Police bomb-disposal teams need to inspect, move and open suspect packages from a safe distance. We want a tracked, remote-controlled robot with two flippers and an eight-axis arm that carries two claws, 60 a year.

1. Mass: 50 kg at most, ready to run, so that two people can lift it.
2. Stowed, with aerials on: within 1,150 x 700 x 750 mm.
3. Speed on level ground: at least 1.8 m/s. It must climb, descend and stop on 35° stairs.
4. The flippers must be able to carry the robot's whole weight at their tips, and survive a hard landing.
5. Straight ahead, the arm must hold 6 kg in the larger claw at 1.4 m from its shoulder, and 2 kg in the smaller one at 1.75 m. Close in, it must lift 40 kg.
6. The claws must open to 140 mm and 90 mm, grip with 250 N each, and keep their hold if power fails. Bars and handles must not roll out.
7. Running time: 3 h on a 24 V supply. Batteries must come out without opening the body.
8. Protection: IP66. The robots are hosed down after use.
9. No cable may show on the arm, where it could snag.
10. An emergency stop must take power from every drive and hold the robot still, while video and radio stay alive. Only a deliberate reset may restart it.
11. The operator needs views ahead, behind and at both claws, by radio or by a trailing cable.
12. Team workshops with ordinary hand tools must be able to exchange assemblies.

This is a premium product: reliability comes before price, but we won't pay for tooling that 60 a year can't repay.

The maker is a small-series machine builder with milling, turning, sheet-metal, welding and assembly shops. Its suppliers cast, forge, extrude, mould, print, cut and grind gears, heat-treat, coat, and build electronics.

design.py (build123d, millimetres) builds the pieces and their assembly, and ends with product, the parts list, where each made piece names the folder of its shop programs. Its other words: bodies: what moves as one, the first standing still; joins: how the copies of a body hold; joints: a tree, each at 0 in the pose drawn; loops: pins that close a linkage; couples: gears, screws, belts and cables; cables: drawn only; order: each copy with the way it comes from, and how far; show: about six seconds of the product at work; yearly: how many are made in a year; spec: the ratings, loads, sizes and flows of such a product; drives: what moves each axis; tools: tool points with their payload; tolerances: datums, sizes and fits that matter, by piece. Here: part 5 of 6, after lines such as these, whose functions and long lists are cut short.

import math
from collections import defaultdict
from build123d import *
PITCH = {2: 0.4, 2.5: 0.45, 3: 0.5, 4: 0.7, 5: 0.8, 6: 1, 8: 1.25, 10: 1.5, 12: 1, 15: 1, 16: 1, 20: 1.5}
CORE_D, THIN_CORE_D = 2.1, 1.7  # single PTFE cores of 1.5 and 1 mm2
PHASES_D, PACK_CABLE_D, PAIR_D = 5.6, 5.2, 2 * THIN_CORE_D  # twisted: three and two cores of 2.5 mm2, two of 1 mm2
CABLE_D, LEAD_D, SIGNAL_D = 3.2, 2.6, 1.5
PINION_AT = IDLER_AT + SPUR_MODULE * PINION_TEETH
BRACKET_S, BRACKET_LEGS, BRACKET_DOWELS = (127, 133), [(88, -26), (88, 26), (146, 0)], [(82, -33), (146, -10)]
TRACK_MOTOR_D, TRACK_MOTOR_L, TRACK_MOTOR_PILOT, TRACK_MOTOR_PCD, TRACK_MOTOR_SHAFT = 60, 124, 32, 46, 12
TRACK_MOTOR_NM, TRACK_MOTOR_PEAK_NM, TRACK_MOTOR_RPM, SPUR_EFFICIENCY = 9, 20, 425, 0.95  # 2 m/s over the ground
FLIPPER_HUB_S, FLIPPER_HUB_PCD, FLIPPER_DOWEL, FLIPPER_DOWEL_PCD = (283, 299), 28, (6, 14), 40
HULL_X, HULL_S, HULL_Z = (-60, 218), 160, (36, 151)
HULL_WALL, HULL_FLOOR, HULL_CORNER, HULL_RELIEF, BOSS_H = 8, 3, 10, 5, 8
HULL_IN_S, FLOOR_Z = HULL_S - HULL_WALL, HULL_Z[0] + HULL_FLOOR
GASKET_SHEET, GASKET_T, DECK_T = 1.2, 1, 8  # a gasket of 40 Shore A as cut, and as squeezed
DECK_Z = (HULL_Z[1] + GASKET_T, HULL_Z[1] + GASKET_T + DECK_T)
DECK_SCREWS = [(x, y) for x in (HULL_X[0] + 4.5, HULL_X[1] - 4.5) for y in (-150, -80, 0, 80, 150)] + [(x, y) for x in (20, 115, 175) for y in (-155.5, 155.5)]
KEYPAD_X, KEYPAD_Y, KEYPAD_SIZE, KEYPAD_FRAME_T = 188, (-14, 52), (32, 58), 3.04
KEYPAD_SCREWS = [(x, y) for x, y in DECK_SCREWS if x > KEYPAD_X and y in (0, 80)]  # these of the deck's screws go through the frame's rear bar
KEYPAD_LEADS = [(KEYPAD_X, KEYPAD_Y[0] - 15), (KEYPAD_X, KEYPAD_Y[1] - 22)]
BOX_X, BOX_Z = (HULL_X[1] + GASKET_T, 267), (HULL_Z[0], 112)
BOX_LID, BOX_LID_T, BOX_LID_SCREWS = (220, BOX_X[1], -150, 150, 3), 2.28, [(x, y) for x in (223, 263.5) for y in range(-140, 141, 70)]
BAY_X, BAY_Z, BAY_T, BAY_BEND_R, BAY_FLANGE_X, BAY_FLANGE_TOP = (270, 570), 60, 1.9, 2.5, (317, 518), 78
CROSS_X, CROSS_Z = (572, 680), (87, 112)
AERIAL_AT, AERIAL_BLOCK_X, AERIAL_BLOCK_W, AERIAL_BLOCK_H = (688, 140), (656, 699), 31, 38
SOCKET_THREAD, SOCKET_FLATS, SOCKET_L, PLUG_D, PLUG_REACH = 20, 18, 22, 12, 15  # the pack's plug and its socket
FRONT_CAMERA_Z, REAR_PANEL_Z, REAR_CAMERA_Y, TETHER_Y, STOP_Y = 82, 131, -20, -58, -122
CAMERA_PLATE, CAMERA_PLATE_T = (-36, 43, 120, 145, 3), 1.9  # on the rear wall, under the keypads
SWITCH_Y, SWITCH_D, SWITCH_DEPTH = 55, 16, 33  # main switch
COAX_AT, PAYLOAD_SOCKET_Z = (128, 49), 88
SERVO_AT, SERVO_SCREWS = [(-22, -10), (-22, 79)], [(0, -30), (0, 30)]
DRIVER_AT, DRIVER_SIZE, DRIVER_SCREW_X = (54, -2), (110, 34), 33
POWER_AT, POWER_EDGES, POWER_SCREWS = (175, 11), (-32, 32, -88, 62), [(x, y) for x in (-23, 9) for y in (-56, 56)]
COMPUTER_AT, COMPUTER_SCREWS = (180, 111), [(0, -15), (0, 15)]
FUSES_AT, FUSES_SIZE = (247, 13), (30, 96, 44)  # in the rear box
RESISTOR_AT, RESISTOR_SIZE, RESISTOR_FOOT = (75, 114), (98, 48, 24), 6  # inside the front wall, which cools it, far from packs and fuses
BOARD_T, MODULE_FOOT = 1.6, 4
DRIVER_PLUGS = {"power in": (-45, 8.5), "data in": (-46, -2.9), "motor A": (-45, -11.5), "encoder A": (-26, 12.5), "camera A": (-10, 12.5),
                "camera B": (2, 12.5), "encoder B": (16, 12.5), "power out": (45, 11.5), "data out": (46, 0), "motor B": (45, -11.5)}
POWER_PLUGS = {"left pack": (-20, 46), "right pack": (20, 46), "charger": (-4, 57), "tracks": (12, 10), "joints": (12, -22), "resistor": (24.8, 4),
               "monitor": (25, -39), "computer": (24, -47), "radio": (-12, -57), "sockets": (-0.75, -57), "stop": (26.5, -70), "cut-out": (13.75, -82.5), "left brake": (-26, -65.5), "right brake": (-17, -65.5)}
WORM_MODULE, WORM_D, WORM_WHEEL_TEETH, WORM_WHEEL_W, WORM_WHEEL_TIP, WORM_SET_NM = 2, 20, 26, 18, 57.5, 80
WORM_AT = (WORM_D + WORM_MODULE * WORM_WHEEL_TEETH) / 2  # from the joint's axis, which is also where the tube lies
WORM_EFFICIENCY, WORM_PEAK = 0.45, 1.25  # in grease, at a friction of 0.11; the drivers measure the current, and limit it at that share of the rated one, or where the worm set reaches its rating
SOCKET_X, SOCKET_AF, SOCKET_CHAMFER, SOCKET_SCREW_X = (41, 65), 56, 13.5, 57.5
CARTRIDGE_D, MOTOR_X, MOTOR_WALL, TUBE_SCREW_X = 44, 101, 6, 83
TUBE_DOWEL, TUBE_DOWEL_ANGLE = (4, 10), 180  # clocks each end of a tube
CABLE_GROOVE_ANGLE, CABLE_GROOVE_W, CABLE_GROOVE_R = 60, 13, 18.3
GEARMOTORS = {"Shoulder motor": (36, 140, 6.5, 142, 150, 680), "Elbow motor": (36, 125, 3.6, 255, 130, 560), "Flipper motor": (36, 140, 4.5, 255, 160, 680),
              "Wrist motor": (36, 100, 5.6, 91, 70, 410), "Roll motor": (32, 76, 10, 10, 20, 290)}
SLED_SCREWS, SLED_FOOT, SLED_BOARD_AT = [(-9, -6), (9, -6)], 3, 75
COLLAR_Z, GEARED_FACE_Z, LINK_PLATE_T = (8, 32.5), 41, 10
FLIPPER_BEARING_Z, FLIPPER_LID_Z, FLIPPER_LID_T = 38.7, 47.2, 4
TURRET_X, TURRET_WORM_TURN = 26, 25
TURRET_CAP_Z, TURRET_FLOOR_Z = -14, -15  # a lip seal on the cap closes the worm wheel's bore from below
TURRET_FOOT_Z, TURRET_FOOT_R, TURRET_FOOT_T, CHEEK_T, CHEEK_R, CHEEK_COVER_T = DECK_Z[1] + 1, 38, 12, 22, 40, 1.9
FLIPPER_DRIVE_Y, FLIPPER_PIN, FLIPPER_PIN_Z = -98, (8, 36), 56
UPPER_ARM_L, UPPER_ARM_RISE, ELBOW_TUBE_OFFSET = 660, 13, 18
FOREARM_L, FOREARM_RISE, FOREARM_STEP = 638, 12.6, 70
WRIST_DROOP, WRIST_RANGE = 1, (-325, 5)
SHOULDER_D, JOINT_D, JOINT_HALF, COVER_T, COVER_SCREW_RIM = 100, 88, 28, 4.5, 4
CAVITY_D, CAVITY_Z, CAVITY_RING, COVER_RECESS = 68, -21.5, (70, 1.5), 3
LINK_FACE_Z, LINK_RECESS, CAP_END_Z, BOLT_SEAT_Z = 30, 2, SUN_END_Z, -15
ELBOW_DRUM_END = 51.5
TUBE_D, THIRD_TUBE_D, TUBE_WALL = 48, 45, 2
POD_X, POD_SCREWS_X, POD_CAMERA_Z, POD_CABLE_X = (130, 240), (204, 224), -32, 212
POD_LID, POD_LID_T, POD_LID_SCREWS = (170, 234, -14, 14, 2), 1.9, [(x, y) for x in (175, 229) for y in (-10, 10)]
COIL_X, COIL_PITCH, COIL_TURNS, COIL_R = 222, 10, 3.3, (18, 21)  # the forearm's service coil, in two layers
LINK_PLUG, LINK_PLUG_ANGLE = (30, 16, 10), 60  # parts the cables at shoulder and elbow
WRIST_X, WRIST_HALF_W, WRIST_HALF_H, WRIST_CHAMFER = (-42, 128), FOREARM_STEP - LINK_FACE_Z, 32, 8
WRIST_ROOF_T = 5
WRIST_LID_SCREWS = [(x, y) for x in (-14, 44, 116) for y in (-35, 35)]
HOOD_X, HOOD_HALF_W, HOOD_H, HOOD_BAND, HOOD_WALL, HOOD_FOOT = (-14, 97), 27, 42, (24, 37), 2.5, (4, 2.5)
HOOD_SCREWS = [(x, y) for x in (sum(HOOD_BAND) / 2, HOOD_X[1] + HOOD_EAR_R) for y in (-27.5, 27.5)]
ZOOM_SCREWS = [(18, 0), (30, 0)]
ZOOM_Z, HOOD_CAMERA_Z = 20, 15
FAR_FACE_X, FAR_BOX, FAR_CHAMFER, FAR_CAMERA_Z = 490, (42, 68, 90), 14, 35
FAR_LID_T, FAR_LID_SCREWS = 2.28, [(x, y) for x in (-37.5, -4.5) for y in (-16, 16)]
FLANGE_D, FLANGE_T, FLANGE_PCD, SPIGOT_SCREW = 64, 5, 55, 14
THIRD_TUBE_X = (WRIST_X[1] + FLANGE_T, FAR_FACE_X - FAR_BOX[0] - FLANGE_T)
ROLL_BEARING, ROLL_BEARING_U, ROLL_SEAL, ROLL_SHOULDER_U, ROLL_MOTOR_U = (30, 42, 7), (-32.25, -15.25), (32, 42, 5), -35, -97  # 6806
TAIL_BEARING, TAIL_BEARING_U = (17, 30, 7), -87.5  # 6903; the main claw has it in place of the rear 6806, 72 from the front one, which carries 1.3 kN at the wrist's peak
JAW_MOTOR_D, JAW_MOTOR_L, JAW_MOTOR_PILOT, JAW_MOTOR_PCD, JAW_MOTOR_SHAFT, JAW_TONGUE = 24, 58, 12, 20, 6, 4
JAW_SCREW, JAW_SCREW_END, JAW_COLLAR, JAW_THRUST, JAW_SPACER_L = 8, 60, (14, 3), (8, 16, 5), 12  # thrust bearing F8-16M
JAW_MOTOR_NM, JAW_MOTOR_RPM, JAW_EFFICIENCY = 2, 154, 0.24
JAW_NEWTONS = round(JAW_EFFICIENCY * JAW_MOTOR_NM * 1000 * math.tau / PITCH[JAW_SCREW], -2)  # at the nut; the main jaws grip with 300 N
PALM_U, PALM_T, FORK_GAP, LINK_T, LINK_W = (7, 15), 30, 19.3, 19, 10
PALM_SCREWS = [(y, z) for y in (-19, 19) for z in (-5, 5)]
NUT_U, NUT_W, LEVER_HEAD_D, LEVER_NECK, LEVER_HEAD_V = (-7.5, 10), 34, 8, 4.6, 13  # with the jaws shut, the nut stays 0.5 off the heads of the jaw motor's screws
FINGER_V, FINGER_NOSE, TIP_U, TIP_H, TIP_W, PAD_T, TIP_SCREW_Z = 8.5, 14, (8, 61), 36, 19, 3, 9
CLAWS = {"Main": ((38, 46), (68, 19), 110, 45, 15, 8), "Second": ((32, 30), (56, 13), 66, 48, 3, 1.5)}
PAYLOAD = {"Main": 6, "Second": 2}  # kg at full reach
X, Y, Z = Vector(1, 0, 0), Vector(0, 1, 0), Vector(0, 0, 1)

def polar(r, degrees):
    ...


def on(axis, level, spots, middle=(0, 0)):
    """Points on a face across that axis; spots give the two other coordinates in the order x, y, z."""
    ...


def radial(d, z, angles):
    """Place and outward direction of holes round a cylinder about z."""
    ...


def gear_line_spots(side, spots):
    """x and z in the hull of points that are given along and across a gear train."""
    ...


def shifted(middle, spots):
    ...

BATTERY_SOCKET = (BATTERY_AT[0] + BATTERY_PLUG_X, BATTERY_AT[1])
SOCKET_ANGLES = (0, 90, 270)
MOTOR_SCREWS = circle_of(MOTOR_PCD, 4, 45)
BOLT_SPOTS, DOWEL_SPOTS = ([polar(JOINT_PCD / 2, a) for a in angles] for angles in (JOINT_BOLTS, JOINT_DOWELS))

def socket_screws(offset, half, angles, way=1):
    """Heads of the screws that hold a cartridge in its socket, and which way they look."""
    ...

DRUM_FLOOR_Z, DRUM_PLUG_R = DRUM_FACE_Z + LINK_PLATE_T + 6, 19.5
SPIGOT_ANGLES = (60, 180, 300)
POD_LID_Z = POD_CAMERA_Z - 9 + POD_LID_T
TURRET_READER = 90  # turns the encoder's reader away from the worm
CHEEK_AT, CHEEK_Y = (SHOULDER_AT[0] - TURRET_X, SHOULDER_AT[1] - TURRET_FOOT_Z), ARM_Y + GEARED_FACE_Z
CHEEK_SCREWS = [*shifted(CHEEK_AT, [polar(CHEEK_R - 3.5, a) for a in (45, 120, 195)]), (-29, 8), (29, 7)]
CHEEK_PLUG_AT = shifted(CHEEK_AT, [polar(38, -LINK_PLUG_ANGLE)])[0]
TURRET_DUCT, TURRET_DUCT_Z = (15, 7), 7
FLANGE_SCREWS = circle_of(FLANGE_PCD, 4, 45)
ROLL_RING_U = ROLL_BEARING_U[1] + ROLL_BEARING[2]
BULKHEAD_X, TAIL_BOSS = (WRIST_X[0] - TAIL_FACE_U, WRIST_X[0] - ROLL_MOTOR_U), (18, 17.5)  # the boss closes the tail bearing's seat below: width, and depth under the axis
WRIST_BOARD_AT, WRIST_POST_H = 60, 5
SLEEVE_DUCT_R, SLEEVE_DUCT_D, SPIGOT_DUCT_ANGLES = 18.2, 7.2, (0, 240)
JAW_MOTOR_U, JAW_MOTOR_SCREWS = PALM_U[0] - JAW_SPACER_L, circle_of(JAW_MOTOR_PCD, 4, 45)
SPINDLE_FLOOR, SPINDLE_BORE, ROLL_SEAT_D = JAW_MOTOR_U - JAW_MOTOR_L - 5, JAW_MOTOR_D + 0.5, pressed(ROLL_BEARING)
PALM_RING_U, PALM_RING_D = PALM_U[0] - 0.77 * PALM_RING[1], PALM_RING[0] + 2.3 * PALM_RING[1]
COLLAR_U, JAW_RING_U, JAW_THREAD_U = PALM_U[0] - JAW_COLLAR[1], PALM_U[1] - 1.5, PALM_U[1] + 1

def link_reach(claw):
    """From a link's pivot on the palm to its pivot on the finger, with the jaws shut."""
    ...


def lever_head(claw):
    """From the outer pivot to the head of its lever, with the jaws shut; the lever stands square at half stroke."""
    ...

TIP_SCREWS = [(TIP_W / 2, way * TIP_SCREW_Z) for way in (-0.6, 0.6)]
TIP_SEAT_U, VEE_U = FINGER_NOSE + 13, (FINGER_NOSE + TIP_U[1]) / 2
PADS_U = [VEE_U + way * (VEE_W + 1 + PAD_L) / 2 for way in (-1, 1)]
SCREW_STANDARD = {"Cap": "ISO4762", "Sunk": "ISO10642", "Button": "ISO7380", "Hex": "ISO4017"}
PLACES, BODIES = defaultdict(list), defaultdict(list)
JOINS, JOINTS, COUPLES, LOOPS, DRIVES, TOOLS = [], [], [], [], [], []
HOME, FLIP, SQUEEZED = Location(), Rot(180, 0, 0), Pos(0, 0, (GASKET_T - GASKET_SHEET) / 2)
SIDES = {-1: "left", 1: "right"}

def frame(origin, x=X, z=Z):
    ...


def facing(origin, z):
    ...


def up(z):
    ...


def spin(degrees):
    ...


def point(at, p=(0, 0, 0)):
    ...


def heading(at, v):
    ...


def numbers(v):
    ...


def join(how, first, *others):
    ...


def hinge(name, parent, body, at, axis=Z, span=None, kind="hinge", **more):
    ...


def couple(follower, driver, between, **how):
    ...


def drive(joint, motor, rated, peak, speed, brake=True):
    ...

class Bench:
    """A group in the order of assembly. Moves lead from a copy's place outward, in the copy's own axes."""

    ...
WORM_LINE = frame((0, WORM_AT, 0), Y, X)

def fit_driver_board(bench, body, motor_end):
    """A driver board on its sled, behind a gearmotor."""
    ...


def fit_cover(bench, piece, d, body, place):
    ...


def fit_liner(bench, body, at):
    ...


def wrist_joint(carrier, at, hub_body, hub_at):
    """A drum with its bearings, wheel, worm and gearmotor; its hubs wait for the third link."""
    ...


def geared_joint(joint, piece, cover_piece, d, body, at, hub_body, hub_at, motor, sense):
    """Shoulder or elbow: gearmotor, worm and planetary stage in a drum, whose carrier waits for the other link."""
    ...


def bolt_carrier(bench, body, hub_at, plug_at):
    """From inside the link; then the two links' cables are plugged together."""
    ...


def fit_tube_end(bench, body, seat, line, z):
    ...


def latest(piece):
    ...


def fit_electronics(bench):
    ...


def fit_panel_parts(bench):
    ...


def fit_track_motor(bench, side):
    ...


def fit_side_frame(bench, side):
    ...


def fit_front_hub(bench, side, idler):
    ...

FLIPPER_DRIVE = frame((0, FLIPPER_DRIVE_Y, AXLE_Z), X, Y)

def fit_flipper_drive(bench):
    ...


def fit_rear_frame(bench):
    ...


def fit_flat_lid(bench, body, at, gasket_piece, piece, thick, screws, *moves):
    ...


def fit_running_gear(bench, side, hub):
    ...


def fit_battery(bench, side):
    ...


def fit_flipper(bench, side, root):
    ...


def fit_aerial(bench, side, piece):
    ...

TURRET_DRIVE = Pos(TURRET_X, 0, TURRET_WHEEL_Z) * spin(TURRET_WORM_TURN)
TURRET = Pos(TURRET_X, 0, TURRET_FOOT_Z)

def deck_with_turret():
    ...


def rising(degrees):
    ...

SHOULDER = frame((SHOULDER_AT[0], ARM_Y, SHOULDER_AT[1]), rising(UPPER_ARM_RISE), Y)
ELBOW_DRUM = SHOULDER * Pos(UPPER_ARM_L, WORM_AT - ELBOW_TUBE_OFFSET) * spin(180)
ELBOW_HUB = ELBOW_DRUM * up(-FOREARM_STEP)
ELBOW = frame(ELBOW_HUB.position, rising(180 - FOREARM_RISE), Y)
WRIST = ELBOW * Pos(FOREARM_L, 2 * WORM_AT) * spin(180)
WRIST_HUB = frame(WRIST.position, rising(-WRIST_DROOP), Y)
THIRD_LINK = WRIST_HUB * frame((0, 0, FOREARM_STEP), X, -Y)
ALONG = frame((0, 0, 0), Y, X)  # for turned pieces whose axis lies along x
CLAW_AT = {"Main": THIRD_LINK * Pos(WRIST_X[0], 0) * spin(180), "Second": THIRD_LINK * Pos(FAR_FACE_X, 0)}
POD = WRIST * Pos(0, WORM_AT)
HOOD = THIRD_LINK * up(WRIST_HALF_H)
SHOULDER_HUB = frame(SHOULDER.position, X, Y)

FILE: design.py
CHEEK_PLUG = TURRET * frame(on("y", CHEEK_Y + LINK_PLATE_T, [CHEEK_PLUG_AT])[0], rising(180 - LINK_PLUG_ANGLE), Y)
DRUM_PLUG = ELBOW_DRUM * Pos(*polar(DRUM_PLUG_R, LINK_PLUG_ANGLE), DRUM_FLOOR_Z) * spin(LINK_PLUG_ANGLE + 90)


def jaw_stroke(claw):
    return round(-2 * lever_head(claw)[0], 2)


def claw_group(claw):
    name, at = claw.lower(), CLAW_AT[claw]
    outer, inner, *_ = CLAWS[claw]
    body, nut_body, screw_body = f"{name} claw", f"{name} nut", f"{name} jaw screw"
    bench, palm_group, screw_group, along = Bench(body), Bench(f"{name} palm"), Bench(screw_body), at * ALONG
    spindle = bench.fit("Claw spindle", body, along)
    bench.fit("Palm O-ring", body, along * up((PALM_RING_U + PALM_U[0]) / 2), Z * 10)
    palm_copy = palm_group.fit(f"{claw} palm", body, at)
    screw = screw_group.fit("Jaw screw", screw_body, along)
    screw_group.unit([("Thrust shaft washer", screw_body, along * up(PALM_U[0])), ("Thrust housing washer", body, along * up(PALM_U[0]))], Z * 60)
    screw_group.fit("Jaw screw O-ring", screw_body, along * up(JAW_RING_U), Z * 55)
    palm_group.take(screw_group, along, Z * -60)
    palm_group.fit("Jaw spacer", body, along, Z * -15)
    motor = palm_group.unit([("Jaw motor", body, along * up(JAW_MOTOR_U)), ("Jaw motor shaft", screw_body, along * up(JAW_MOTOR_U))], Z * -15)
    palm_group.screws("Cap screw M2x25", body, at, on("x", PALM_U[1], JAW_MOTOR_SCREWS), X)
    bench.take(palm_group, at, X * 80)
    bench.screws("Cap screw M4x10", body, at, on("x", PALM_U[1] - 4, PALM_SCREWS), X)
    head = Vector(*outer) + Vector(*lever_head(claw))
    nut = bench.fit("Jaw nut", nut_body, at * Pos(head.X, 0), X * 65)
    hinge(f"{name} jaws", body, nut_body, at * Pos(head.X, 0), X, (0, jaw_stroke(claw)), "slide")
    hinge(screw_body, body, screw_body, along * up(PALM_U[0]))
    couple(screw_body, f"{name} jaws", (screw, nut), ratio=-360 / PITCH[JAW_SCREW])
    drive(f"{name} jaws", motor, JAW_NEWTONS, WORM_PEAK * JAW_NEWTONS, JAW_MOTOR_RPM * PITCH[JAW_SCREW] / 60, brake=False)
    for hand, half in (("first", at), ("other", at * FLIP)):
        outer_body, inner_body, finger_body = (f"{name} {hand} {part}" for part in ("outer link", "inner link", "finger"))
        outer_at, inner_at = half * Pos(*outer), half * Pos(*inner)
        finger_at, knuckle_at = inner_at * Pos(*link_reach(claw)), outer_at * Pos(*link_reach(claw))
        bench.fit(f"{claw} inner link", inner_body, inner_at, Y * 70)
        bench.fit(f"{claw} outer link", outer_body, outer_at, Y * 70)
        join("press", palm_copy, *[bench.fit("Dowel 5x30", body, place * up(-PALM_T / 2), Z * 35) for place in (outer_at, inner_at)])
        finger_copy = bench.fit(f"{claw} finger", finger_body, finger_at, Y * 60)
        join("press", finger_copy, *[bench.fit("Dowel 5x30", finger_body, place * up(-PALM_T / 2), Z * 35) for place in (knuckle_at, finger_at)])
        tip_at, tip_group = finger_at * Pos(0, PAD_T - FINGER_V), Bench(f"{name} {hand} fingertip")
        tip = tip_group.fit("Fingertip", finger_body, tip_at)
        join("glue", tip, *[tip_group.fit("Finger pad", finger_body, tip_at * frame((u, 0, 0), X, -Y), Z * 10) for u in PADS_U])
        bench.take(tip_group, tip_at, X * 60)
        bench.screws("Cap screw M4x20", finger_body, tip_at, on("x", TIP_SEAT_U, TIP_SCREWS), X)
        hinge(outer_body, body, outer_body, outer_at)
        hinge(inner_body, body, inner_body, inner_at)
        hinge(finger_body, outer_body, finger_body, knuckle_at)
        LOOPS.append({"between": [nut_body, outer_body], "type": "slot", "at": numbers(point(half, head)), "axis": numbers(heading(half, Z)), "along": numbers(heading(half, Y))})
        LOOPS.append({"between": [inner_body, finger_body], "at": numbers(finger_at.position), "axis": numbers(heading(half, Z))})
    TOOLS.append({"on": palm_copy, "at": numbers(point(at, (inner[0] + link_reach(claw)[0] + sum(TIP_U) / 2, 0, 0))), "payload_kg": PAYLOAD[claw]})
    hinge(f"{name} roll", "third link", body, at, X, (-180, 180))
    return bench, spindle


def fit_roll_motor(bench, claw):
    at = CLAW_AT[claw] * ALONG * up(ROLL_MOTOR_U)
    _, _, torque, rpm, *_ = GEARMOTORS["Roll motor"]
    parts = bench.unit([("Roll motor", "third link", at), ("Roll motor shaft", f"{claw.lower()} claw", at)], Z * -110)
    bench.screws("Cap screw M3x12", "third link", at, on("z", MOTOR_WALL, MOTOR_SCREWS), Z)
    drive(f"{claw.lower()} roll", parts, torque, 1.5 * torque, 6 * rpm)


def fit_claw(bench, claw, box):
    at, body = CLAW_AT[claw] * ALONG, f"{claw.lower()} claw"
    clip_at, seated = at * up(ROLL_BEARING_U[0] - 1.5), []
    if claw == "Main":  # the spindle's tail floats in its bearing
        join("press", box, bench.bearing("6903", body, "third link", at * up(TAIL_BEARING_U), Z * 95)[1])
        clip = bench.fit("Spindle ring", body, clip_at, Z * 40)  # it is wound on to the spindle through the lid's opening, and pushed along into its groove
        bench.fit("Long spacer", body, at, Z * 40)
    else:
        seated.append(bench.bearing("6806", body, "third link", at * up(ROLL_BEARING_U[0]), Z * 40)[0])
        bench.fit("Roll spacer", body, at, Z * 35)
    seated.append(bench.bearing("6806", body, "third link", at * up(ROLL_BEARING_U[1]), Z * 25)[0])
    bench.clip("Bore circlip 42", box, "third link", at * up(ROLL_RING_U), Z * 15)
    join("press", box, bench.fit("Roll seal", "third link", at * up(-ROLL_SEAL[2]), Z * 12))
    group, spindle = claw_group(claw)
    bench.take(group, at, Z * 95)
    if claw == "Second":
        clip = bench.fit("Spindle ring", body, clip_at, Z * -60)
    join("press", spindle, *seated)
    join("snap", clip, spindle)

def third_link():
    body, at, along = "third link", THIRD_LINK, THIRD_LINK * ALONG
    bench, hood_group, far_group, sleeve_group = (Bench(name) for name in (body, "hood", "far box", "roll sleeve"))
    box = bench.fit("Wrist box", body, at)
    bench.fit("Zoom camera", body, HOOD, Z * 10)
    bench.screws("Cap screw M3x10", body, HOOD, on("z", -WRIST_ROOF_T, ZOOM_SCREWS), -Z)
    hood = hood_group.fit("Camera hood", body, HOOD)
    join("glue", hood, hood_group.fit("Window", body, HOOD * facing((HOOD_X[0] + 2, 0, ZOOM_Z), -X), Z * 10),
         hood_group.fit("Bullet camera", body, HOOD * facing((HOOD_X[1] - 4, 0, HOOD_CAMERA_Z), X), Z * 40))
    bench.take(hood_group, HOOD, Z * 45)
    bench.screws("Cap screw M2.5x8", body, HOOD, on("z", HOOD_FOOT[1], HOOD_SCREWS), Z)
    fit_roll_motor(bench, "Main")
    fit_claw(bench, "Main", box)
    bench.fit("Tube spigot", body, along, Z * 15)
    bench.screws("Cap screw M4x12", body, along, on("z", THIRD_TUBE_X[0], FLANGE_SCREWS), Z)
    bench.fit("Third tube", body, along, Z * 35)

    far = CLAW_AT["Second"]
    far_box = far_group.fit("Far box", body, far)
    for way in (-1, 1):
        far_group.fit("Camera", body, far * facing((0, 0, way * FAR_CAMERA_Z), X), Z * 35)
    fit_claw(far_group, "Second", far_box)
    sleeve_group.fit("Roll sleeve", body, far * ALONG)
    fit_roll_motor(sleeve_group, "Second")
    fit_driver_board(sleeve_group, body, far * ALONG * up(ROLL_MOTOR_U - GEARMOTORS["Roll motor"][1]))
    far_group.take(sleeve_group, far, X * -35)
    far_group.screws("Cap screw M4x12", body, far, on("x", -FAR_BOX[0] - FLANGE_T, FLANGE_SCREWS), -X)
    for place in (far, far * FLIP):
        fit_flat_lid(far_group, body, place * up(FAR_BOX[2] / 2), "Far gasket", "Far lid", FAR_LID_T, FAR_LID_SCREWS, Z * 10)
    bench.take(far_group, at, X * 270)
    for z in (THIRD_TUBE_X[0] + SPIGOT_SCREW, THIRD_TUBE_X[1] - SPIGOT_SCREW):
        bench.screws_round("Button screw M4x6", body, along, radial(THIRD_TUBE_D, z, SPIGOT_ANGLES))
    return bench


def fit_wrist_lid(bench):
    body, group, at = "third link", Bench("wrist lid"), THIRD_LINK * up(-WRIST_HALF_H - GASKET_T)
    group.fit("Wrist lid", body, at)
    group.fit("Driver board", body, at * Pos(WRIST_BOARD_AT, 0, WRIST_POST_H), Z * 20)
    group.screws("Cap screw M3x5", body, at, [(WRIST_BOARD_AT + way * DRIVER_SCREW_X, 0, WRIST_POST_H + BOARD_T) for way in (-1, 1)], Z)
    bench.fit("Wrist gasket", body, at * SQUEEZED, Z * -15)
    bench.take(group, at, Z * -25)
    bench.screws("Sunk screw M3x8", body, at, on("z", -2.5, WRIST_LID_SCREWS), -Z)


def upper_arm():
    body, line = "upper arm", SHOULDER * WORM_LINE
    bench = geared_joint("shoulder", "Shoulder housing", "Shoulder cover", SHOULDER_D, body, SHOULDER, "turret", SHOULDER_HUB, "Shoulder motor", 1)
    bench.fit("Upper tube", body, line, Z * 320)
    fit_tube_end(bench, body, latest("Worm cartridge"), line, TUBE_SCREW_X)
    group, sleeve_at = Bench("elbow drum"), ELBOW_DRUM * frame((0, -ELBOW_TUBE_OFFSET, 0), -Y, X)
    group.fit("Elbow drum", body, ELBOW_DRUM)
    spigot = group.fit("Tube sleeve", body, sleeve_at, Z * 30)
    group.screws_round("Sunk screw M5x12", body, ELBOW_DRUM, socket_screws(-ELBOW_TUBE_OFFSET, SOCKET_AF / 2, SOCKET_ANGLES, -1))
    bench.take(group, line, Z * 45)
    fit_tube_end(bench, body, spigot, line, UPPER_ARM_L - TUBE_SCREW_X)
    hinge("shoulder", "turret", body, SHOULDER, -Z, (-3, 227))
    return bench


def forearm():
    body, line = "forearm", WRIST * WORM_LINE
    bench = wrist_joint(body, WRIST, "third link", WRIST_HUB)
    tube_copy = bench.fit("Forearm tube", body, line, Z * 150)
    fit_tube_end(bench, body, latest("Worm cartridge"), line, TUBE_SCREW_X)
    group = Bench("camera pod")
    pod = group.fit("Camera pod", body, POD)
    join("glue", pod, group.fit("Bullet camera", body, POD * facing((POD_X[0], 0, POD_CAMERA_Z), -X), Z * 35))
    bench.take(group, POD, X * 460)
    bench.screws("Tapping screw 2.9x9.5", body, POD, [(x, 0.5 - SOCKET_AF / 2, 0) for x in POD_SCREWS_X], -Y)
    bench.take(geared_joint("elbow", "Elbow housing", "Joint cover", JOINT_D, body, ELBOW, "upper arm", ELBOW_HUB, "Elbow motor", -1), line, Z * 310)
    fit_tube_end(bench, body, latest("Worm cartridge"), ELBOW * WORM_LINE, TUBE_SCREW_X)
    join("press", tube_copy, bench.fit("Wire seal", body, POD * facing((POD_CABLE_X, 0, -2 - TUBE_D / 2), -Z), Z * 25))
    bench.fit("Pod lid", body, POD, Z * -10)
    bench.screws("Sunk tapping screw 2.9x9.5", body, POD, on("z", POD_LID_Z - POD_LID_T, POD_LID_SCREWS), -Z)
    hinge("elbow", "upper arm", body, ELBOW, Z, (-10, 200))
    # The wrist turns the long way round: its range ends on either side of the elbow drum, in whose plane the second claw lies. The main claw passes the forearm with its jaws upright.
    hinge("wrist", body, "third link", WRIST, Z, WRIST_RANGE, after={"elbow": 90, "main roll": 90})
    return bench


def fit_arm(bench):
    """Each link comes with its cables in; they are plugged to the last one's before the cover there goes on."""
    bench.take(upper_arm(), HOME, Y * -30)
    bolt_carrier(bench, "turret", SHOULDER_HUB, CHEEK_PLUG)
    back = CHEEK_Y + CHEEK_T + GASKET_T + CHEEK_COVER_T
    bench.fit("Cheek gasket", "turret", TURRET * frame((0, back - CHEEK_COVER_T, 0), X, -Y) * SQUEEZED, Z * -10)
    bench.fit("Cheek cover", "turret", TURRET * frame((0, back, 0), X, -Y), Z * -10)
    bench.screws("Button screw M3x8", "turret", TURRET, on("y", back, CHEEK_SCREWS), Y)
    bench.take(forearm(), HOME, Y * -30)
    bolt_carrier(bench, "upper arm", ELBOW_HUB, DRUM_PLUG)
    fit_cover(bench, "Joint cover", JOINT_D, "upper arm", ELBOW_DRUM * up(ELBOW_DRUM_END))
    bench.take(third_link(), HOME, Y * 30)
    bench.screws("Cap screw M5x55", "third link", WRIST_HUB, on("z", BOLT_SEAT_Z, BOLT_SPOTS), -Z)
    fit_liner(bench, "forearm", WRIST)
    fit_cover(bench, "Joint cover", JOINT_D, "forearm", WRIST * up(-JOINT_HALF) * FLIP)
    fit_wrist_lid(bench)


def build():
    bench = Bench("robot")
    bench.fit("Hull", "hull", HOME)
    idlers = {side: fit_track_motor(bench, side) for side in SIDES}
    for side in SIDES:
        fit_side_frame(bench, side)
    hubs = {side: fit_front_hub(bench, side, idlers[side]) for side in SIDES}
    fit_electronics(bench)
    fit_panel_parts(bench)
    fit_flipper_drive(bench)
    fit_rear_frame(bench)
    fit_flat_lid(bench, "hull", up(BOX_Z[1]), "Box lid gasket", "Box lid", BOX_LID_T, BOX_LID_SCREWS, X * 55)
    for side in SIDES:
        fit_flipper(bench, side, fit_running_gear(bench, side, hubs[side]))
        fit_battery(bench, side)
    bench.fit("Deck gasket", "hull", up(HULL_Z[1]) * SQUEEZED, Z * 60)
    bench.take(deck_with_turret(), HOME, Z * 110)
    bench.screws("Sunk screw M4x16", "hull", HOME, on("z", DECK_Z[1], [spot for spot in DECK_SCREWS if spot not in KEYPAD_SCREWS]), Z)
    bench.screws("Sunk screw M4x20", "hull", HOME, on("z", DECK_Z[1] + KEYPAD_FRAME_T, KEYPAD_SCREWS), Z)
    fit_arm(bench)
    fit_aerial(bench, -1, "Stub aerial")
    fit_aerial(bench, 1, "Whip aerial")
    return bench.steps


ORDER = build()


def parents_first(joints, known=("hull",)):
    ready = [joint for joint in joints if joint["on"] in known]
    return ready and ready + parents_first([joint for joint in joints if joint not in ready], [joint["moves"] for joint in ready])


# ================================================================ cables
# Supply: two packs of 25.2 V, 40 A each, joined by ideal diodes on the power board. The main switch wakes their protection boards through the sockets' signal poles.
#   They are charged in place through the rear box's right socket. All blade fuses lie under the rear box's lid.
# Track rail, 25.2 V 30 A, stop relay K1, two 25 A fuses: two track controllers, set to draw 15 A each at most, each with one track motor, its encoder and its brake.
#   The chopper lies on the motors' side of K1, behind a 20 A fuse, 1.5 mm2: at 30.6 V the resistor takes 780 W. The controllers return 12 A each at most, 730 W;
#   a stop from 2 m/s at rated torque gives 570 W and 107 J. Down stairs the computer keeps to 0.5 m/s, 115 W of the 150 W that the resistor bears for good.
# Joint rail, 25.2 V 30 A, stop relays K2 and K5 in series: five driver boards, each with two bridges that measure their current (10 A at most), two brake outputs and the encoders' inputs.
#   15 A fuse, 1 mm2: hull board, with flippers and turret; 10 A rated, 12.5 A peak.
#   10 A fuse, 1 mm2: upper tube's board, with the shoulder; 6.5 A rated, 7 A peak.
#   20 A fuse, 1.5 mm2: forearm's board, with elbow and wrist, and all beyond it; 15 A rated, 18.5 A peak. The computer keeps the three together under 30 A.
#   That board's 10 A fuse, 1 mm2: wrist box's board, with main roll and jaws, and third tube's, with second roll and jaws; 6 A rated, 7.7 A peak.
# Logic rail, 12 V 3 A from the power board's converter, which the stop button leaves on: computer, radio, keypads, and through the data cable the
#   arm's cameras and the driver boards' controllers. The payload socket has a fuse and a converter of its own, 12 V 1 A.
# Stop rail, 25.2 V 1.2 A: each of the button's two contacts holds a relay, K3 and K4, whose contacts in series feed the coils of K1, K2 and K5, and by a lead to each
#   track controller its brake and its safe torque off. The button, the resistor's cut-out, or the computer on a lost link drops them: the drives lose power and all
#   brakes close, whatever the motors feed back. They stay off until the operator resets; the computer reads both contacts and three rails, and refuses if one is live.
#   It also reads the point between K2 and K5, which the logic rail feeds through 10 kohm, while 1 kohm drains the joint rail: about 12 V with both open,
#   the packs' voltage if K2 has welded, and 1 V or less if K5 has. It refuses unless both are open.
# The data cable (12 V, CAN, video pair) runs from board to board; each board's video switch puts one camera on the pair, or the boards further out.
#   Front and rear camera have inputs of their own at the computer.
# A link's loom is threaded on the bench before its tube slides on: the crimp contacts pass the ducts one by one, and then click into their plugs.
#   In the forearm, all leads from the wrist's end lie in one service coil, heat-set like a spiral cord: it reaches out of the tube, and closes as the elbow's drive goes in.
#   The looms part at the link plugs behind the turret's and the elbow drum's cover, and at the wrist box's board, which comes out with its lid.
# Where a roll or jaw motor has one cable, it also holds the cores of its brake and encoder, which branch off to their own plug at the board
CABLES = []
# The loom lies flat in the cartridges' grooves; each wire's diameter, and its place across the loom and through it
LOOM = {"feed +": (CORE_D, -3.6, 0.7), "feed -": (CORE_D, 3.3, 0.7), "branch +": (THIN_CORE_D, -1.75, 0.9), "branch -": (THIN_CORE_D, -1.75, -0.8),
        "data": (CABLE_D, 0.65, 0.1), "encoder": (SIGNAL_D, 2.7, -0.9)}
POLES = {"+": -1, "-": 1}
BOARD_LEVEL, FUSES_FACE = FLOOR_Z + BOSS_H, FUSES_AT[0] - FUSES_SIZE[0] / 2
HULL_BOARD = Pos(*DRIVER_AT, BOARD_LEVEL) * spin(90)


def cable(d, *legs):
    """Each leg is a body, its frame and corners in that frame; the corners are rounded to a little over three diameters."""
    corners = [(body, point(at, p)) for body, at, points in legs for p in points]
    ways = [(b[1] - a[1]).normalized() for a, b in zip(corners, corners[1:])]
    through = [(*corners[0], ways[0])]
    for (body, p), before, after in zip(corners[1:], ways, ways[1:]):
        reach = max(3.2 * d * math.tan(math.radians(before.get_angle(after)) / 2), 1)
        through += [(body, p - before * reach, before), (body, p + after * reach, after)]
    through.append((*corners[-1], ways[-1]))
    CABLES.append({"d": d, "finish": "black rubber", "through": [[body, numbers(p), numbers(way)] for body, p, way in through]})


def lane(wire, *legs):
    """One wire's legs beside the loom's middle line; each of the loom's legs also gives the direction in which it lies flat."""
    _, across, through = LOOM[wire]
    corners = [(body, point(at, p), heading(at, flat)) for body, at, flat, points in legs for p in points]
    ways = [(b[1] - a[1]).normalized() for a, b in zip(corners, corners[1:])]
    normals = [way.cross(flat).normalized() for way, (_, _, flat) in zip(ways, corners[1:])]
    shifts = [normal.cross(way) * across + normal * through for way, normal in zip(ways, normals)]
    return [(body, HOME, [p + (a + b) / 2]) for (body, p, _), a, b in zip(corners, shifts[:1] + shifts, shifts + shifts[-1:])]


def backward(legs):
    return [(body, at, points[::-1]) for body, at, points in legs[::-1]]


def into(name, lead, pole=0):
    """Straight into a power or motor plug of a driver board; these open toward the board's ends."""
    x, y = DRIVER_PLUGS[name]
    return [(x + math.copysign(8 + out, x), y + 2.2 * pole, BOARD_T + 3.5) for out in (lead, 0)]


def onto(name, lead, rise=2):
    """Down on to a signal plug of a driver board, from that far along the board."""
    x, y = DRIVER_PLUGS[name]
    return [(x + lead, y, BOARD_T + 5.5 + rise), (x, y, BOARD_T + 5.5)]


def power_plug(name, high):
    x, y = shifted(POWER_AT, [POWER_PLUGS[name]])[0]
    return [(x, y, BOARD_LEVEL + BOARD_T + {"left pack": 15.6, "right pack": 15.6, "tracks": 15.6, "joints": 15.6, "charger": 11, "resistor": 11}.get(name, 7)), (x, y, high)]


def hull_plug(name, high):
    return [point(HULL_BOARD, p) for p in onto(name, 0, high - BOARD_LEVEL - BOARD_T - 5.5)]


def hull_end_plug(name, high):
    corner, mouth = (point(HULL_BOARD, p) for p in into(name, 3.3 * PAIR_D))
    return [(corner.X, corner.Y, high), corner, mouth]


def to_computer(x, high, y=COMPUTER_AT[1] - 27):
    return [(x, y, high), (x, y, BOARD_LEVEL + 28)]


def to_radio(x, y, high):
    return [(x, y, high), (x, y, BOARD_LEVEL + 26)]


def lay(d, *points):
    cable(d, ("hull", HOME, points))


def supply_cables():
    x, z = BATTERY_SOCKET
    socket_s, sockets_x, servo_x = HULL_S - SOCKET_L, BOX_X[0] + 7, SERVO_AT[0][0] + 22
    for side, name in SIDES.items():
        lay(PACK_CABLE_D, (x, side * socket_s, z), (x, side * 100, z), *power_plug(f"{name} pack", z)[::-1])
        y = SWITCH_Y + 3 * side
        lay(LEAD_D, (HULL_X[1] - SWITCH_DEPTH, y, REAR_PANEL_Z), (x - 20, y, REAR_PANEL_Z), (x - 20, y, z + 5), (x - 5, side * 110, z + 5), (x - 5, side * socket_s, z + 5))
    for name in ("tracks", "joints"):
        plug, above = power_plug(name, 81)
        lay(PACK_CABLE_D, plug, above, (FUSES_FACE, above[1], 81))
    wall, end = HULL_X[0] + HULL_WALL, RESISTOR_AT[0] - RESISTOR_SIZE[0] / 2
    for d, start, y, out in ((2 * CORE_D, [*power_plug("resistor", 88), (150, -18, 70)], 9, 7), (LEAD_D, [*power_plug("cut-out", 66), (150, -23, 70)], 14, 15)):
        lay(d, *start, (74, y - 27, 66), (10, y, 71), (wall + out, y, 71), (wall + out, y, RESISTOR_AT[1]), (wall + out, end, RESISTOR_AT[1]))
    lay(LEAD_D, *power_plug("left brake", 66), (80, -43, 64), (20, -31, 53), (servo_x, -31, 53))
    lay(LEAD_D, *power_plug("right brake", 69), (140, -27, 64), (76, -27, 64), (20, 44, 62), (10, 56, 53), (servo_x, 56, 53))
    for d, name, side, y in ((LEAD_D, "sockets", -1, -46), (PAIR_D, "charger", 1, 66)):
        lay(d, *power_plug(name, PAYLOAD_SOCKET_Z), (sockets_x, y, PAYLOAD_SOCKET_Z), (sockets_x, side * COAX_AT[0], PAYLOAD_SOCKET_Z), (BOX_X[1] - 20, side * COAX_AT[0], PAYLOAD_SOCKET_Z))
    lay(PACK_CABLE_D, (FUSES_FACE, -32, 74), (190, -38, 76), (140, -38, 78), (60, -38, 78), (28, -38, 60), (servo_x, -38, 58))
    lay(PACK_CABLE_D, (FUSES_FACE, -12, 76), (190, -10, 80), (140, -32, 80), (72, -30, 80), (60, 30, 72), (24, 49, 53), (servo_x, 49, 53))
    lay(PAIR_D, (FUSES_FACE, -27, 69), (190, -32, 71), (140, -46, 74), (80, -64, 76), *hull_end_plug("power in", 76))
    lay(CABLE_D, (HULL_X[1] - 34, STOP_Y, REAR_PANEL_Z), (165, STOP_Y, REAR_PANEL_Z), *power_plug("stop", 100)[::-1])
    lay(LEAD_D, *power_plug("computer", 102), *to_computer(202, 96))
    lay(LEAD_D, *power_plug("monitor", 98), *to_computer(202, 92, COMPUTER_AT[1] - 32))
    lay(LEAD_D, *power_plug("radio", 80), (66, -54, 83), *to_radio(26, 74, 88))


def hull_cables():
    """The leads to the deck have loops of 150 and more, so that it can be propped up while they are plugged."""
    (left_x, left_z), (right_x, right_z) = (gear_line_spots(side, [(PINION_AT, 0)])[0] for side in SIDES)
    motor_end, servo_x = BRACKET_S[0] - TRACK_MOTOR_L, SERVO_AT[0][0] + 22
    for d, aside in ((PHASES_D, 0), (LEAD_D, 8)):  # a track motor's phases; its brake and encoder
        lay(d, (left_x, -motor_end, left_z + aside), (left_x, 24, left_z + aside), (66, 8, 96 + aside / 2), (58, aside - 24, 72), (28, aside - 24, 60), (servo_x, aside - 24, 58))
        lay(d, (right_x, motor_end, right_z - aside), (right_x, -22, right_z - aside), (68, -22, 70 - aside / 2), (50, 52 + aside, 68), (servo_x, 52 + aside, 60))
    for side in SIDES:
        y, z = side * COAX_AT[0], COAX_AT[1]
        lay(LEAD_D, *to_radio(17 + 3 * side, 74, 86)[::-1], (64, -44 + 2 * side, 84), (140, -44 + 2 * side, 82), (BOX_X[0] + 8, -44 + 2 * side, 82), (BOX_X[0] + 8, y, z if side > 0 else 88),
            *([] if side > 0 else [(BOX_X[0] + 8, y, z)]), (BOX_X[1] - 8, y, z))
        lay(LEAD_D, (BOX_X[1] + 8, y, z), (310, y, z), (340, side * AERIAL_AT[1], 56), (BAY_X[1], side * AERIAL_AT[1], 56),
            *[(AERIAL_AT[0], side * AERIAL_AT[1], height) for height in (82, CROSS_Z[1] + AERIAL_BLOCK_H - 20)])
    for d, aside, ending in ((PAIR_D, 0, [(110, -62, 76), *hull_end_plug("motor A", 76)]), (LEAD_D, 6, hull_plug("encoder A", 72))):
        flipper_motor = point(FLIPPER_DRIVE, (MOTOR_END["Flipper motor"], WORM_AT - aside, 0))
        lay(d, flipper_motor, flipper_motor + X * 13, (254, -50, 68 + aside), (140, -52, 68 + aside), *ending)
    for d, aside, ending in ((PAIR_D, 0, [(66, 18, 86), *hull_end_plug("motor B", 86)]), (LEAD_D, 6, hull_plug("encoder B", 86))):
        turret_motor, behind = (point(TURRET_DRIVE, (MOTOR_END["Wrist motor"] + x, WORM_AT - aside, 0)) for x in (0, 12))
        lay(d, turret_motor, behind, behind - Z * 24, (176, 60, 110 + aside), (176, -20, 110 + aside), (148, -20, 110 + aside), (148, 30, 108 + aside), (96, 14, 106 + aside / 2), *ending)
    reader = point(TURRET_DRIVE, (*polar(29, 180 + TURRET_READER), TURRET_FLOOR_Z - 3))
    lay(SIGNAL_D, reader, reader - Z * 20, (-26, -26, 86), (-26, 14, 73), *hull_plug("encoder B", 72))
    reader = point(FLIPPER_DRIVE, (-29, 0, FLIPPER_LID_Z + 3))
    lay(SIGNAL_D, reader, reader + Y * 12, (-20, -32, 72), *hull_plug("encoder A", 70))
    lay(CABLE_D, *to_computer(160, 92)[::-1], (146, -28, 84), *hull_plug("data in", 70))
    for y in (SERVO_AT[0][1] + 20, SERVO_AT[1][1] - 32):
        lay(LEAD_D, *to_computer(166, 96)[::-1], (146, -6, 84), (60, -4, 84), (18, y, 64), (servo_x, y, 64))
    lay(LEAD_D, (HULL_X[0] + 28, 0, FRONT_CAMERA_Z), (-22, 0, FRONT_CAMERA_Z), (-10, -10, 72), (66, -10, 82), (146, -10, 83), *to_computer(184, 92))
    lay(LEAD_D, (HULL_X[1] + CAMERA_PLATE_T - 28, REAR_CAMERA_Y, REAR_PANEL_Z), (172, REAR_CAMERA_Y, REAR_PANEL_Z), *to_computer(172, 98))
    lay(CABLE_D, (HULL_X[1] - 20, TETHER_Y, REAR_PANEL_Z), (178, TETHER_Y, REAR_PANEL_Z), (178, -40, 112), *to_computer(178, 98))
    for x, spot in zip((190, 196), KEYPAD_LEADS):
        lay(SIGNAL_D, (*spot, DECK_Z[1]), (*spot, 142), (x - 30, -90, 142), (x - 40, -90, 124), (x - 40, 40, 120), *to_computer(x, 98))
    lay(LEAD_D, *to_radio(62, 112, 94)[::-1], (right_x, 116, 110), *to_computer(160, 90, 112))


HUB_LANE, DUCT_FLAT, GROOVE_FLAT = (-2.1, -2.8), (-0.8, 0.6, 0), (0, *polar(1, CABLE_GROOVE_ANGLE - 90))
MOTOR_END = {name: MOTOR_X + sizes[1] for name, sizes in GEARMOTORS.items()}


def duct_way(body, at, motor):
    """From under a joint's cover through its duct, and along the cartridge's groove and the gearmotor."""
    y, z = polar(CABLE_GROOVE_R + 1.75, 180 + CABLE_GROOVE_ANGLE)
    mouth = [(17.5, 20.4, -27.2), (27.5, 23.1, -22)] if motor == "Wrist motor" else [(19, 21.2, -27.7), (28.5, 23.1, -22)]
    return [(body, at, DUCT_FLAT, mouth), (body, at, GROOVE_FLAT, [(x, WORM_AT + y, z) for x in (SOCKET_X[0] - 2, MOTOR_END[motor] + 5)])]


def joint_way(outer_body, top, body, at, motor):
    """From the other link down the liner in a joint's hollow middle, and on through the duct. The loom is laid straight at the middle of the joint's range, so it twists half of that each way."""
    return [(outer_body, at, DUCT_FLAT, [(*HUB_LANE, top)]), (body, at, DUCT_FLAT, [(*HUB_LANE, -27.3)]), *duct_way(body, at, motor)]


def board_behind(at, motor):
    return at * WORM_LINE * spin(CABLE_GROOVE_ANGLE + 180) * up(MOTOR_END[motor]) * frame((0, -1, SLED_BOARD_AT), Z, Y)


SHOULDER_BOARD, ELBOW_BOARD = board_behind(SHOULDER, "Shoulder motor"), board_behind(ELBOW, "Elbow motor")
WRIST_BOARD = THIRD_LINK * Pos(WRIST_BOARD_AT, 0, WRIST_POST_H - GASKET_T - WRIST_HALF_H)
FAR_AXIS, FAR_MOTOR_END = CLAW_AT["Second"] * ALONG, ROLL_MOTOR_U - GEARMOTORS["Roll motor"][1]
FAR_BOARD = FAR_AXIS * up(FAR_MOTOR_END) * Rot(0, 180, 0) * frame((0, -1, SLED_BOARD_AT), Z, Y)


def loom_wire(wire):
    """One wire from the hull to the shoulder's board, or on to the elbow's."""
    d, across, _ = LOOM[wire]
    kind, pole, (half, middle) = wire.split()[0], POLES.get(wire[-1], 0), (LINK_PLUG[0] / 2, LINK_PLUG[2] / 2)
    start = hull_plug("data out", 72)[::-1] + [(68, 0, 76)] if kind == "data" else [(x, across - y, 80) for x, y in ((FUSES_FACE, 3), (190, 3), (140, 16))]
    loop = [(52, -18, 81), (-16, -18, 81), (-16, 34, 81), (TURRET_X, 34, 81), (TURRET_X, -3.5, 81)]
    cable(d, ("hull", HOME, start), *lane(wire, ("hull", HOME, Y + X * 0.3, loop[:2]), ("hull", HOME, X - Y, loop[2:3]), ("hull", HOME, -X - Y, loop[3:]),
                                          ("turret", TURRET, -X, [(0, -3.5, TURRET_DUCT_Z)]), ("turret", CHEEK_PLUG, Y, [(-half - 19.7, 0, middle), (-half, 0, middle)])))
    arrival = [(-60, 8, 11), *onto("data in", -5, 1)[1:]] if kind == "data" else into("power in", 4, pole)
    down = lane(wire, ("turret", CHEEK_PLUG, -Y, [(half, 0, middle)]), *joint_way("turret", GEARED_FACE_Z + LINK_PLATE_T + middle, "upper arm", SHOULDER, "Shoulder motor"))
    onward = lane(wire, ("upper arm", ELBOW_DRUM, Y, [(MOTOR_X + 20, -ELBOW_TUBE_OFFSET, 0), (10, -ELBOW_TUBE_OFFSET, 0), (10, -ELBOW_TUBE_OFFSET, 30)]),
                  ("upper arm", DRUM_PLUG, X + Y, [(-half - 10.5, 3, 43)]), ("upper arm", DRUM_PLUG, Y, [(-half - 10.5, 3, middle), (-half, 3, middle)]))
    if kind == "feed":
        cable(d, *down, ("upper arm", SHOULDER_BOARD, [(x, 2 * pole, 15) for x in (-52, 60)]), *onward)
    else:
        cable(d, *down, ("upper arm", SHOULDER_BOARD, arrival))
    if kind == "data":
        cable(d, ("upper arm", SHOULDER_BOARD, onto("data out", 14)[::-1]), *onward)
    if kind != "branch":
        down = lane(wire, ("upper arm", DRUM_PLUG, Y, [(half, 3, middle), (half + 10.5, 3, middle), (half + 10.5, 3, 36)]),
                    *joint_way("upper arm", FOREARM_STEP + DRUM_FLOOR_Z + 36, "forearm", ELBOW, "Elbow motor"))
        cable(d, *down, ("forearm", ELBOW_BOARD, arrival))


COIL_LANES = {"motor": (0, 1.5), "brake": (0, 4.7), "data": (0, 7.8), "camera": (1, 0), "encoder": (1, 2), "branch -": (1, 4), "branch +": (1, 6)}  # layer, and place along it


def service_coil(wire, before, after):
    """Winds a lead between two legs in the forearm. The coil draws out by 330 and more, so that the elbow's board is plugged outside the tube."""
    at, (layer, lag) = WRIST * WORM_LINE, COIL_LANES[wire]
    entry, leaving = (point(at.inverse(), point(place, points[k])) for (_, place, points), k in ((before, -1), (after, 0)))
    first = 7 * 45
    last = first + COIL_TURNS * 360 + (math.degrees(math.atan2(leaving.Y, leaving.X)) - 60 - first - COIL_TURNS * 360) % 360
    turns = [(*polar(COIL_R[layer], a), COIL_X + lag + COIL_PITCH * (a - first) / 360) for a in range(first, round(last), 45)]
    return "forearm", at, [(entry.X, entry.Y, turns[0][2]), *turns, (leaving.X, leaving.Y, turns[-1][2] + 1)]


def through_coil(wire, legs, ending):
    """From the wrist's end of the forearm to the elbow's board; the last corner before the coil and the first one after it are the coil's."""
    *legs, (body, at, points) = legs
    board = ("forearm", ELBOW_BOARD, ending)
    return [*legs, (body, at, points[:-1]), service_coil(wire, (body, at, points), board), ("forearm", ELBOW_BOARD, ending[1:])]


def wrist_wire(wire):
    """One wire from the elbow's board through the wrist, and from the wrist box's board to the last one."""
    d, pole = LOOM[wire][0], POLES.get(wire[-1], 0)
    way = lane(wire, *joint_way("third link", FOREARM_STEP - 19.8, "forearm", WRIST, "Wrist motor"))
    y, z = polar(SLEEVE_DUCT_R, SPIGOT_DUCT_ANGLES[0] if pole else SPIGOT_DUCT_ANGLES[1] - 5)
    if pole:
        front = -WRIST_BOARD_AT - 1 + pole
        leaving, arriving = into("power out", 8, pole), [(front, -19.8, BOARD_T + 3.5), *into("power in", -front - 53, pole)]
        onward = [("third link", WRIST_BOARD, into("power out", 5, pole)[::-1]), ("third link", THIRD_LINK, [(x, y, z + pole) for x in (119, 165)])]
        last = [(60, 2 * pole - 4, 14), (-66, 2 * pole - 4, 14), *into("power in", 13, pole)]
    else:
        leaving, arriving = [(60, -5, 12), *onto("data out", 6, 3)], [(2 - WRIST_BOARD_AT, -19.8, 8), onto("data in", 0)[1]]
        onward, last = [("third link", WRIST_BOARD, onto("data out", 0)[1:]), ("third link", THIRD_LINK, [(116, y, z - 1.5), (124, y, z), (165, y, z)])], [(60, -3, 13), *onto("data in", 16, 5)]
    cable(d, *backward(through_coil(wire, way, leaving)), ("third link", WRIST_BOARD, arriving))
    cable(d, *onward, ("third link", FAR_BOARD, last))


def encoder_lead(body, at, motor):
    return lane("encoder", (body, at, Z, [(*polar(27, 180), CAVITY_Z - 4)]), (body, at, Y - X, [(-21, 9, -27.3), (-8, 19, -27.3)]), *duct_way(body, at, motor))


def jaw_coil(claw, corners):
    """The jaw motor's lead lies in two loose turns round the spindle's neck, which wind up and unwind as the claw rolls."""
    at, (start, step) = CLAW_AT[claw] * ALONG, (SPINDLE_FLOOR - 7.5, 0.27) if claw == "Main" else (SPINDLE_FLOOR - 9, 0.35)
    first, *turns = [(*polar(12.2, 105 - 45 * k), start - step * k) for k in range(corners)]
    return (f"{claw.lower()} claw", at, [(-10.4, -0.65, JAW_MOTOR_U - JAW_MOTOR_L), (-10.4, -0.65, start + 1), first]), ("third link", at, turns)

def arm_cables():
    for wire in ("feed +", "feed -", "branch +", "branch -", "data"):
        loom_wire(wire)
    for wire in ("branch +", "branch -", "data"):
        wrist_wire(wire)
    for body, board, at, motor in (("upper arm", SHOULDER_BOARD, SHOULDER, "Shoulder motor"), ("forearm", ELBOW_BOARD, ELBOW, "Elbow motor")):
        cable(PAIR_D, (body, board, into("motor A", SLED_BOARD_AT - 53)))
        cable(LEAD_D, (body, board, [(-SLED_BOARD_AT, 8, 12), *onto("encoder A", -14, 4)]))
        cable(SIGNAL_D, *encoder_lead(body, at, motor), (body, board, [(-58, 14, 11), *onto("encoder A", -10, 3)]))
    for d, wire, (y, z), ending in ((PAIR_D, "motor", (-7, -10), into("motor B", 12)), (LEAD_D, "brake", (-12, -6), [(60, 6, 13), *onto("encoder B", 14, 4)])):
        cable(d, *through_coil(wire, [("forearm", WRIST, [(MOTOR_END["Wrist motor"] + x, WORM_AT + y, z) for x in (0, 20)])], ending))
    cable(SIGNAL_D, *through_coil("encoder", encoder_lead("forearm", WRIST, "Wrist motor"), [(60, 9, 13), *onto("encoder B", 10, 4)]))
    cable(SIGNAL_D, *through_coil("camera", [("forearm", POD, [(POD_X[0] + 28, 0, POD_CAMERA_Z), (POD_CABLE_X, 0, POD_CAMERA_Z), *[(x, 0, -16) for x in (POD_CABLE_X, COIL_X)]])], [(60, 3, 15), *onto("camera B", 12, 5)]))
    for start, name in (([(50, 0, 10), (60, 0, 10)], "camera A"), ([(HOOD_X[1] - 32, 0, HOOD_CAMERA_Z), (58, 0, HOOD_CAMERA_Z)], "camera B")):
        cable(SIGNAL_D, ("third link", HOOD, [*start, (start[1][0], 0, -10), (62, 20, -14)]), ("third link", WRIST_BOARD, [(2, 20, 10), onto(name, 0)[1]]))
    y, z = polar(SLEEVE_DUCT_R, SPIGOT_DUCT_ANGLES[1] + 4)
    rear = BULKHEAD_X[1] + GEARMOTORS["Roll motor"][1]
    cable(LEAD_D, ("third link", THIRD_LINK, [(rear, 0, 4), (rear + 10, 0, 4), (rear + 10, y, z), (122, y, z)]), ("third link", WRIST_BOARD, into("motor B", 0)[1:]))
    cable(LEAD_D, ("third link", FAR_BOARD, into("motor A", SLED_BOARD_AT - 53)))
    cable(LEAD_D, *jaw_coil("Main", 12), ("third link", THIRD_LINK, [(35, 14, -14), (30, 22, -19), (2, 22, -21), (-4, -11.5, -22)]), ("third link", WRIST_BOARD, into("motor A", 0)[1:]))
    cable(LEAD_D, *jaw_coil("Second", 18), ("third link", FAR_AXIS, [(SLEEVE_DUCT_R + 0.4, -1.5, -84), (SLEEVE_DUCT_R, 0, FAR_MOTOR_END - 8)]),
          ("third link", FAR_BOARD, [(-45, 0, 14), (50, 4, 13), (66, 4, 13), *into("motor B", 13)]))
    for way, name in ((1, "camera A"), (-1, "camera B")):
        u, duct = ROLL_SHOULDER_U - 2, (SLEEVE_DUCT_R - 0.4, way * 2.2)
        cable(SIGNAL_D, ("third link", FAR_AXIS, [(0, way * FAR_CAMERA_Z, -28), (0, way * FAR_CAMERA_Z, u), (0, way * 19.5, u), (14, way * 14, u), (*duct, u), (*duct, FAR_MOTOR_END - 8)]),
              ("third link", FAR_BOARD, [(-55, 10, 12), *onto(name, -10, 4)]))


supply_cables()
hull_cables()
arm_cables()


# ================================================================ materials and bought parts
AL, STRONG_AL, ALLOY_STEEL, CASE_STEEL = "aluminium 6061-T6", "aluminium 7075-T6", "alloy steel 42CrMo4", "case-hardening steel 16MnCr5"
BRIGHT, GREY, DARK, BLACK = "aluminium", "#9a9da1 anodised aluminium", "#4e5054 anodised aluminium", "#232426 anodised aluminium"
MADE = {
    (AL, BRIGHT): ["Deck", "Outer plate", "Inner plate", "Flipper rung", "Battery case", "Battery plate", "Track shelf", "Cross member", "Keypad frame", "Wheel ring", "Forearm tube", "Third tube",
                   "Hub carrier", "Hub spacer", "Axle spacer", "Roll spacer", "Long spacer", "Motor bracket", "Flipper housing", "Flipper lid", "Turret housing", "Tube sleeve", "Bearing ring", "Box lid", "Pod lid"],
    (AL, GREY): ["Hull", "Rear box", "Shoulder housing", "Elbow housing", "Joint housing", "Shoulder cover", "Joint cover", "Elbow drum", "Cheek cover", "Wrist box", "Wrist lid", "Far box", "Far lid",
                 "Aerial block", "Right aerial block", "Camera plate"],
    (AL, DARK): ["Left frame", "Right frame"],
    (AL, BLACK): ["Fingertip"],
    ("aluminium 5052-H32", DARK): ["Bay floor"],
    (STRONG_AL, BRIGHT): ["Upper tube"],
    (STRONG_AL, GREY): ["Rear axle", "Tip axle", "Turret", "Turret hub", "Turret ring", "Turret cap", "Output hub", "Cap hub", "Worm cartridge", "Tube spigot", "Roll sleeve", "Claw spindle",
                        "Planet carrier", "Flipper carrier", "Jaw spacer",
                        *[f"{claw} {part}" for claw in CLAWS for part in ("palm", "outer link", "inner link", "finger")]],
    (ALLOY_STEEL, "blackened steel"): ["Hub gear", "Idler", "Pinion", "Ring gear", "Flipper ring gear"],
    (ALLOY_STEEL, "nickel"): ["Drive hub", "Flipper hub", "Flipper shaft"],
    (CASE_STEEL, "blackened steel"): ["Sun gear", "Planet gear"],
    (CASE_STEEL, "ground steel"): ["Planet pin", "Link pin"],
    ("stainless steel 303", "stainless steel"): ["Jaw screw", "Seal sleeve"],
    ("phosphor bronze", "bronze"): ["Jaw nut"],
    ("PA6", "black plastic"): ["Front wheel", "Rear wheel", "Root wheel", "Tip wheel"],
    ("HDPE", "black plastic"): ["Skid"],
    ("rubber NR", "black rubber"): ["Main track", "Flipper track", "Finger pad"],
    ("rubber CR", "black rubber"): ["Deck gasket", "Box gasket", "Battery gasket", "Cheek gasket", "Wrist gasket", "Box lid gasket", "Far gasket", "Ring gasket"],
    ("PA12", "#b9b0b6 paint"): ["Camera hood"],
    ("PA12", "#b4b7ba paint"): ["Camera pod"],
    ("PA12", "white plastic"): ["Board sled", "Cable liner", "Gear guard"],
    ("FR4", "green plastic"): ["Driver board", "Power board"],
}


def thread(d, start, end, male=True, at=(0, 0)):
    return {"male": male, "d": d, "pitch": PITCH[d], "from": [*numbers(at), start], "to": [*numbers(at), end]}


def tapped(d, spots, start, end):
    return [thread(d, start, end, False, spot) for spot in spots]


def part(name, material, finish, grams, threads=None, **more):
    return {"bought": name, "material": material, "finish": finish, "grams": grams, **({"threads": threads} if threads else {}), **more}


def steel(name, grams, threads=None, **more):
    return part(name, "steel", "steel", grams, threads, **more)


def rubber(name, grams):
    return part(name, "rubber", "black rubber", grams)


def rings(size, name, inner_grams, outer_grams):
    return {f"{size} inner ring": steel(name, inner_grams), f"{size} outer ring": steel(name, outer_grams)}


def gearmotor(motor):
    d, length, torque, rpm, watts, grams = GEARMOTORS[motor]
    encoder = "multi-turn absolute encoder" if motor == "Roll motor" else "encoder"
    name = f"planetary gear motor {d} mm, 24 V {watts} W, {torque} N m at {rpm} rpm, with spring brake and {encoder}"
    return {motor: part(name, "steel", "blackened steel", grams - 15, tapped(3, MOTOR_SCREWS, 0, -7) + tapped(3, SLED_SCREWS, -length, 6 - length)), f"{motor} shaft": steel(name, 15)}


def screw(name):
    """From M5 up they are of class 10.9, in zinc flake; the smaller ones are stainless."""
    kind, _, size = name.split()
    return {"bought": f"{SCREW_STANDARD[kind]} {size}", "finish": "zinc steel" if float(size[1:].split("x")[0]) >= 5 else "stainless steel"}


def dowel(d, length, grade="steel"):
    return {f"Dowel {d}x{length}": part(f"hardened dowel pin {d} m6 x {length}, {grade}, ISO 8734", f"hardened {grade}", "ground steel", round(0.0062 * d**2 * length, 1))}


PLANNED = {"Jaw screw": {"threads": [thread(JAW_SCREW, JAW_THREAD_U, JAW_SCREW_END)]},
           "Jaw nut": {"threads": [{"male": False, "d": JAW_SCREW, "pitch": PITCH[JAW_SCREW], "from": [NUT_U[0], 0, 0], "to": [NUT_U[1], 0, 0]}]}}
TRACK_MOTOR = f"brushless gear motor 60 mm, 24 V 400 W, 10 to 1, {TRACK_MOTOR_NM} N m at {TRACK_MOTOR_RPM} rpm, with spring brake and encoder"
JAW_MOTOR = f"planetary gear motor 24 mm, 24 V 45 W, {JAW_MOTOR_NM} N m at {JAW_MOTOR_RPM} rpm, with multi-turn absolute encoder"
WORM_SET = f"worm reducer set, {WORM_AT:g} mm centres, {WORM_WHEEL_TEETH} to 1, {WORM_SET_NM} N m: case-hardened and ground worm, throated aluminium-bronze wheel"
THRUST_BEARING = "thrust ball bearing F8-16M, 8 x 16 x 5, 5 kN static"
BATTERY_CONNECTOR = "blind-mate battery socket M20 x 1.5 with two flats and nut, insert floating by 1 mm, 2 poles 40 A and 2 signal poles, keyed, IP67"
MAIN_SWITCH = "panel push button 16 mm, latching, flush, 3 A, IP67"
BOUGHT = {
    **{name: screw(name) for name in PLACES if " screw M" in name},
    **dowel(5, 30, "stainless steel"),
    **dowel(5, 45),
    **dowel(*FLIPPER_DOWEL, "stainless steel"),
    **dowel(*TUBE_DOWEL, "stainless steel"),
    **dowel(5, 12, "stainless steel"),
    **dowel(*FLIPPER_PIN),
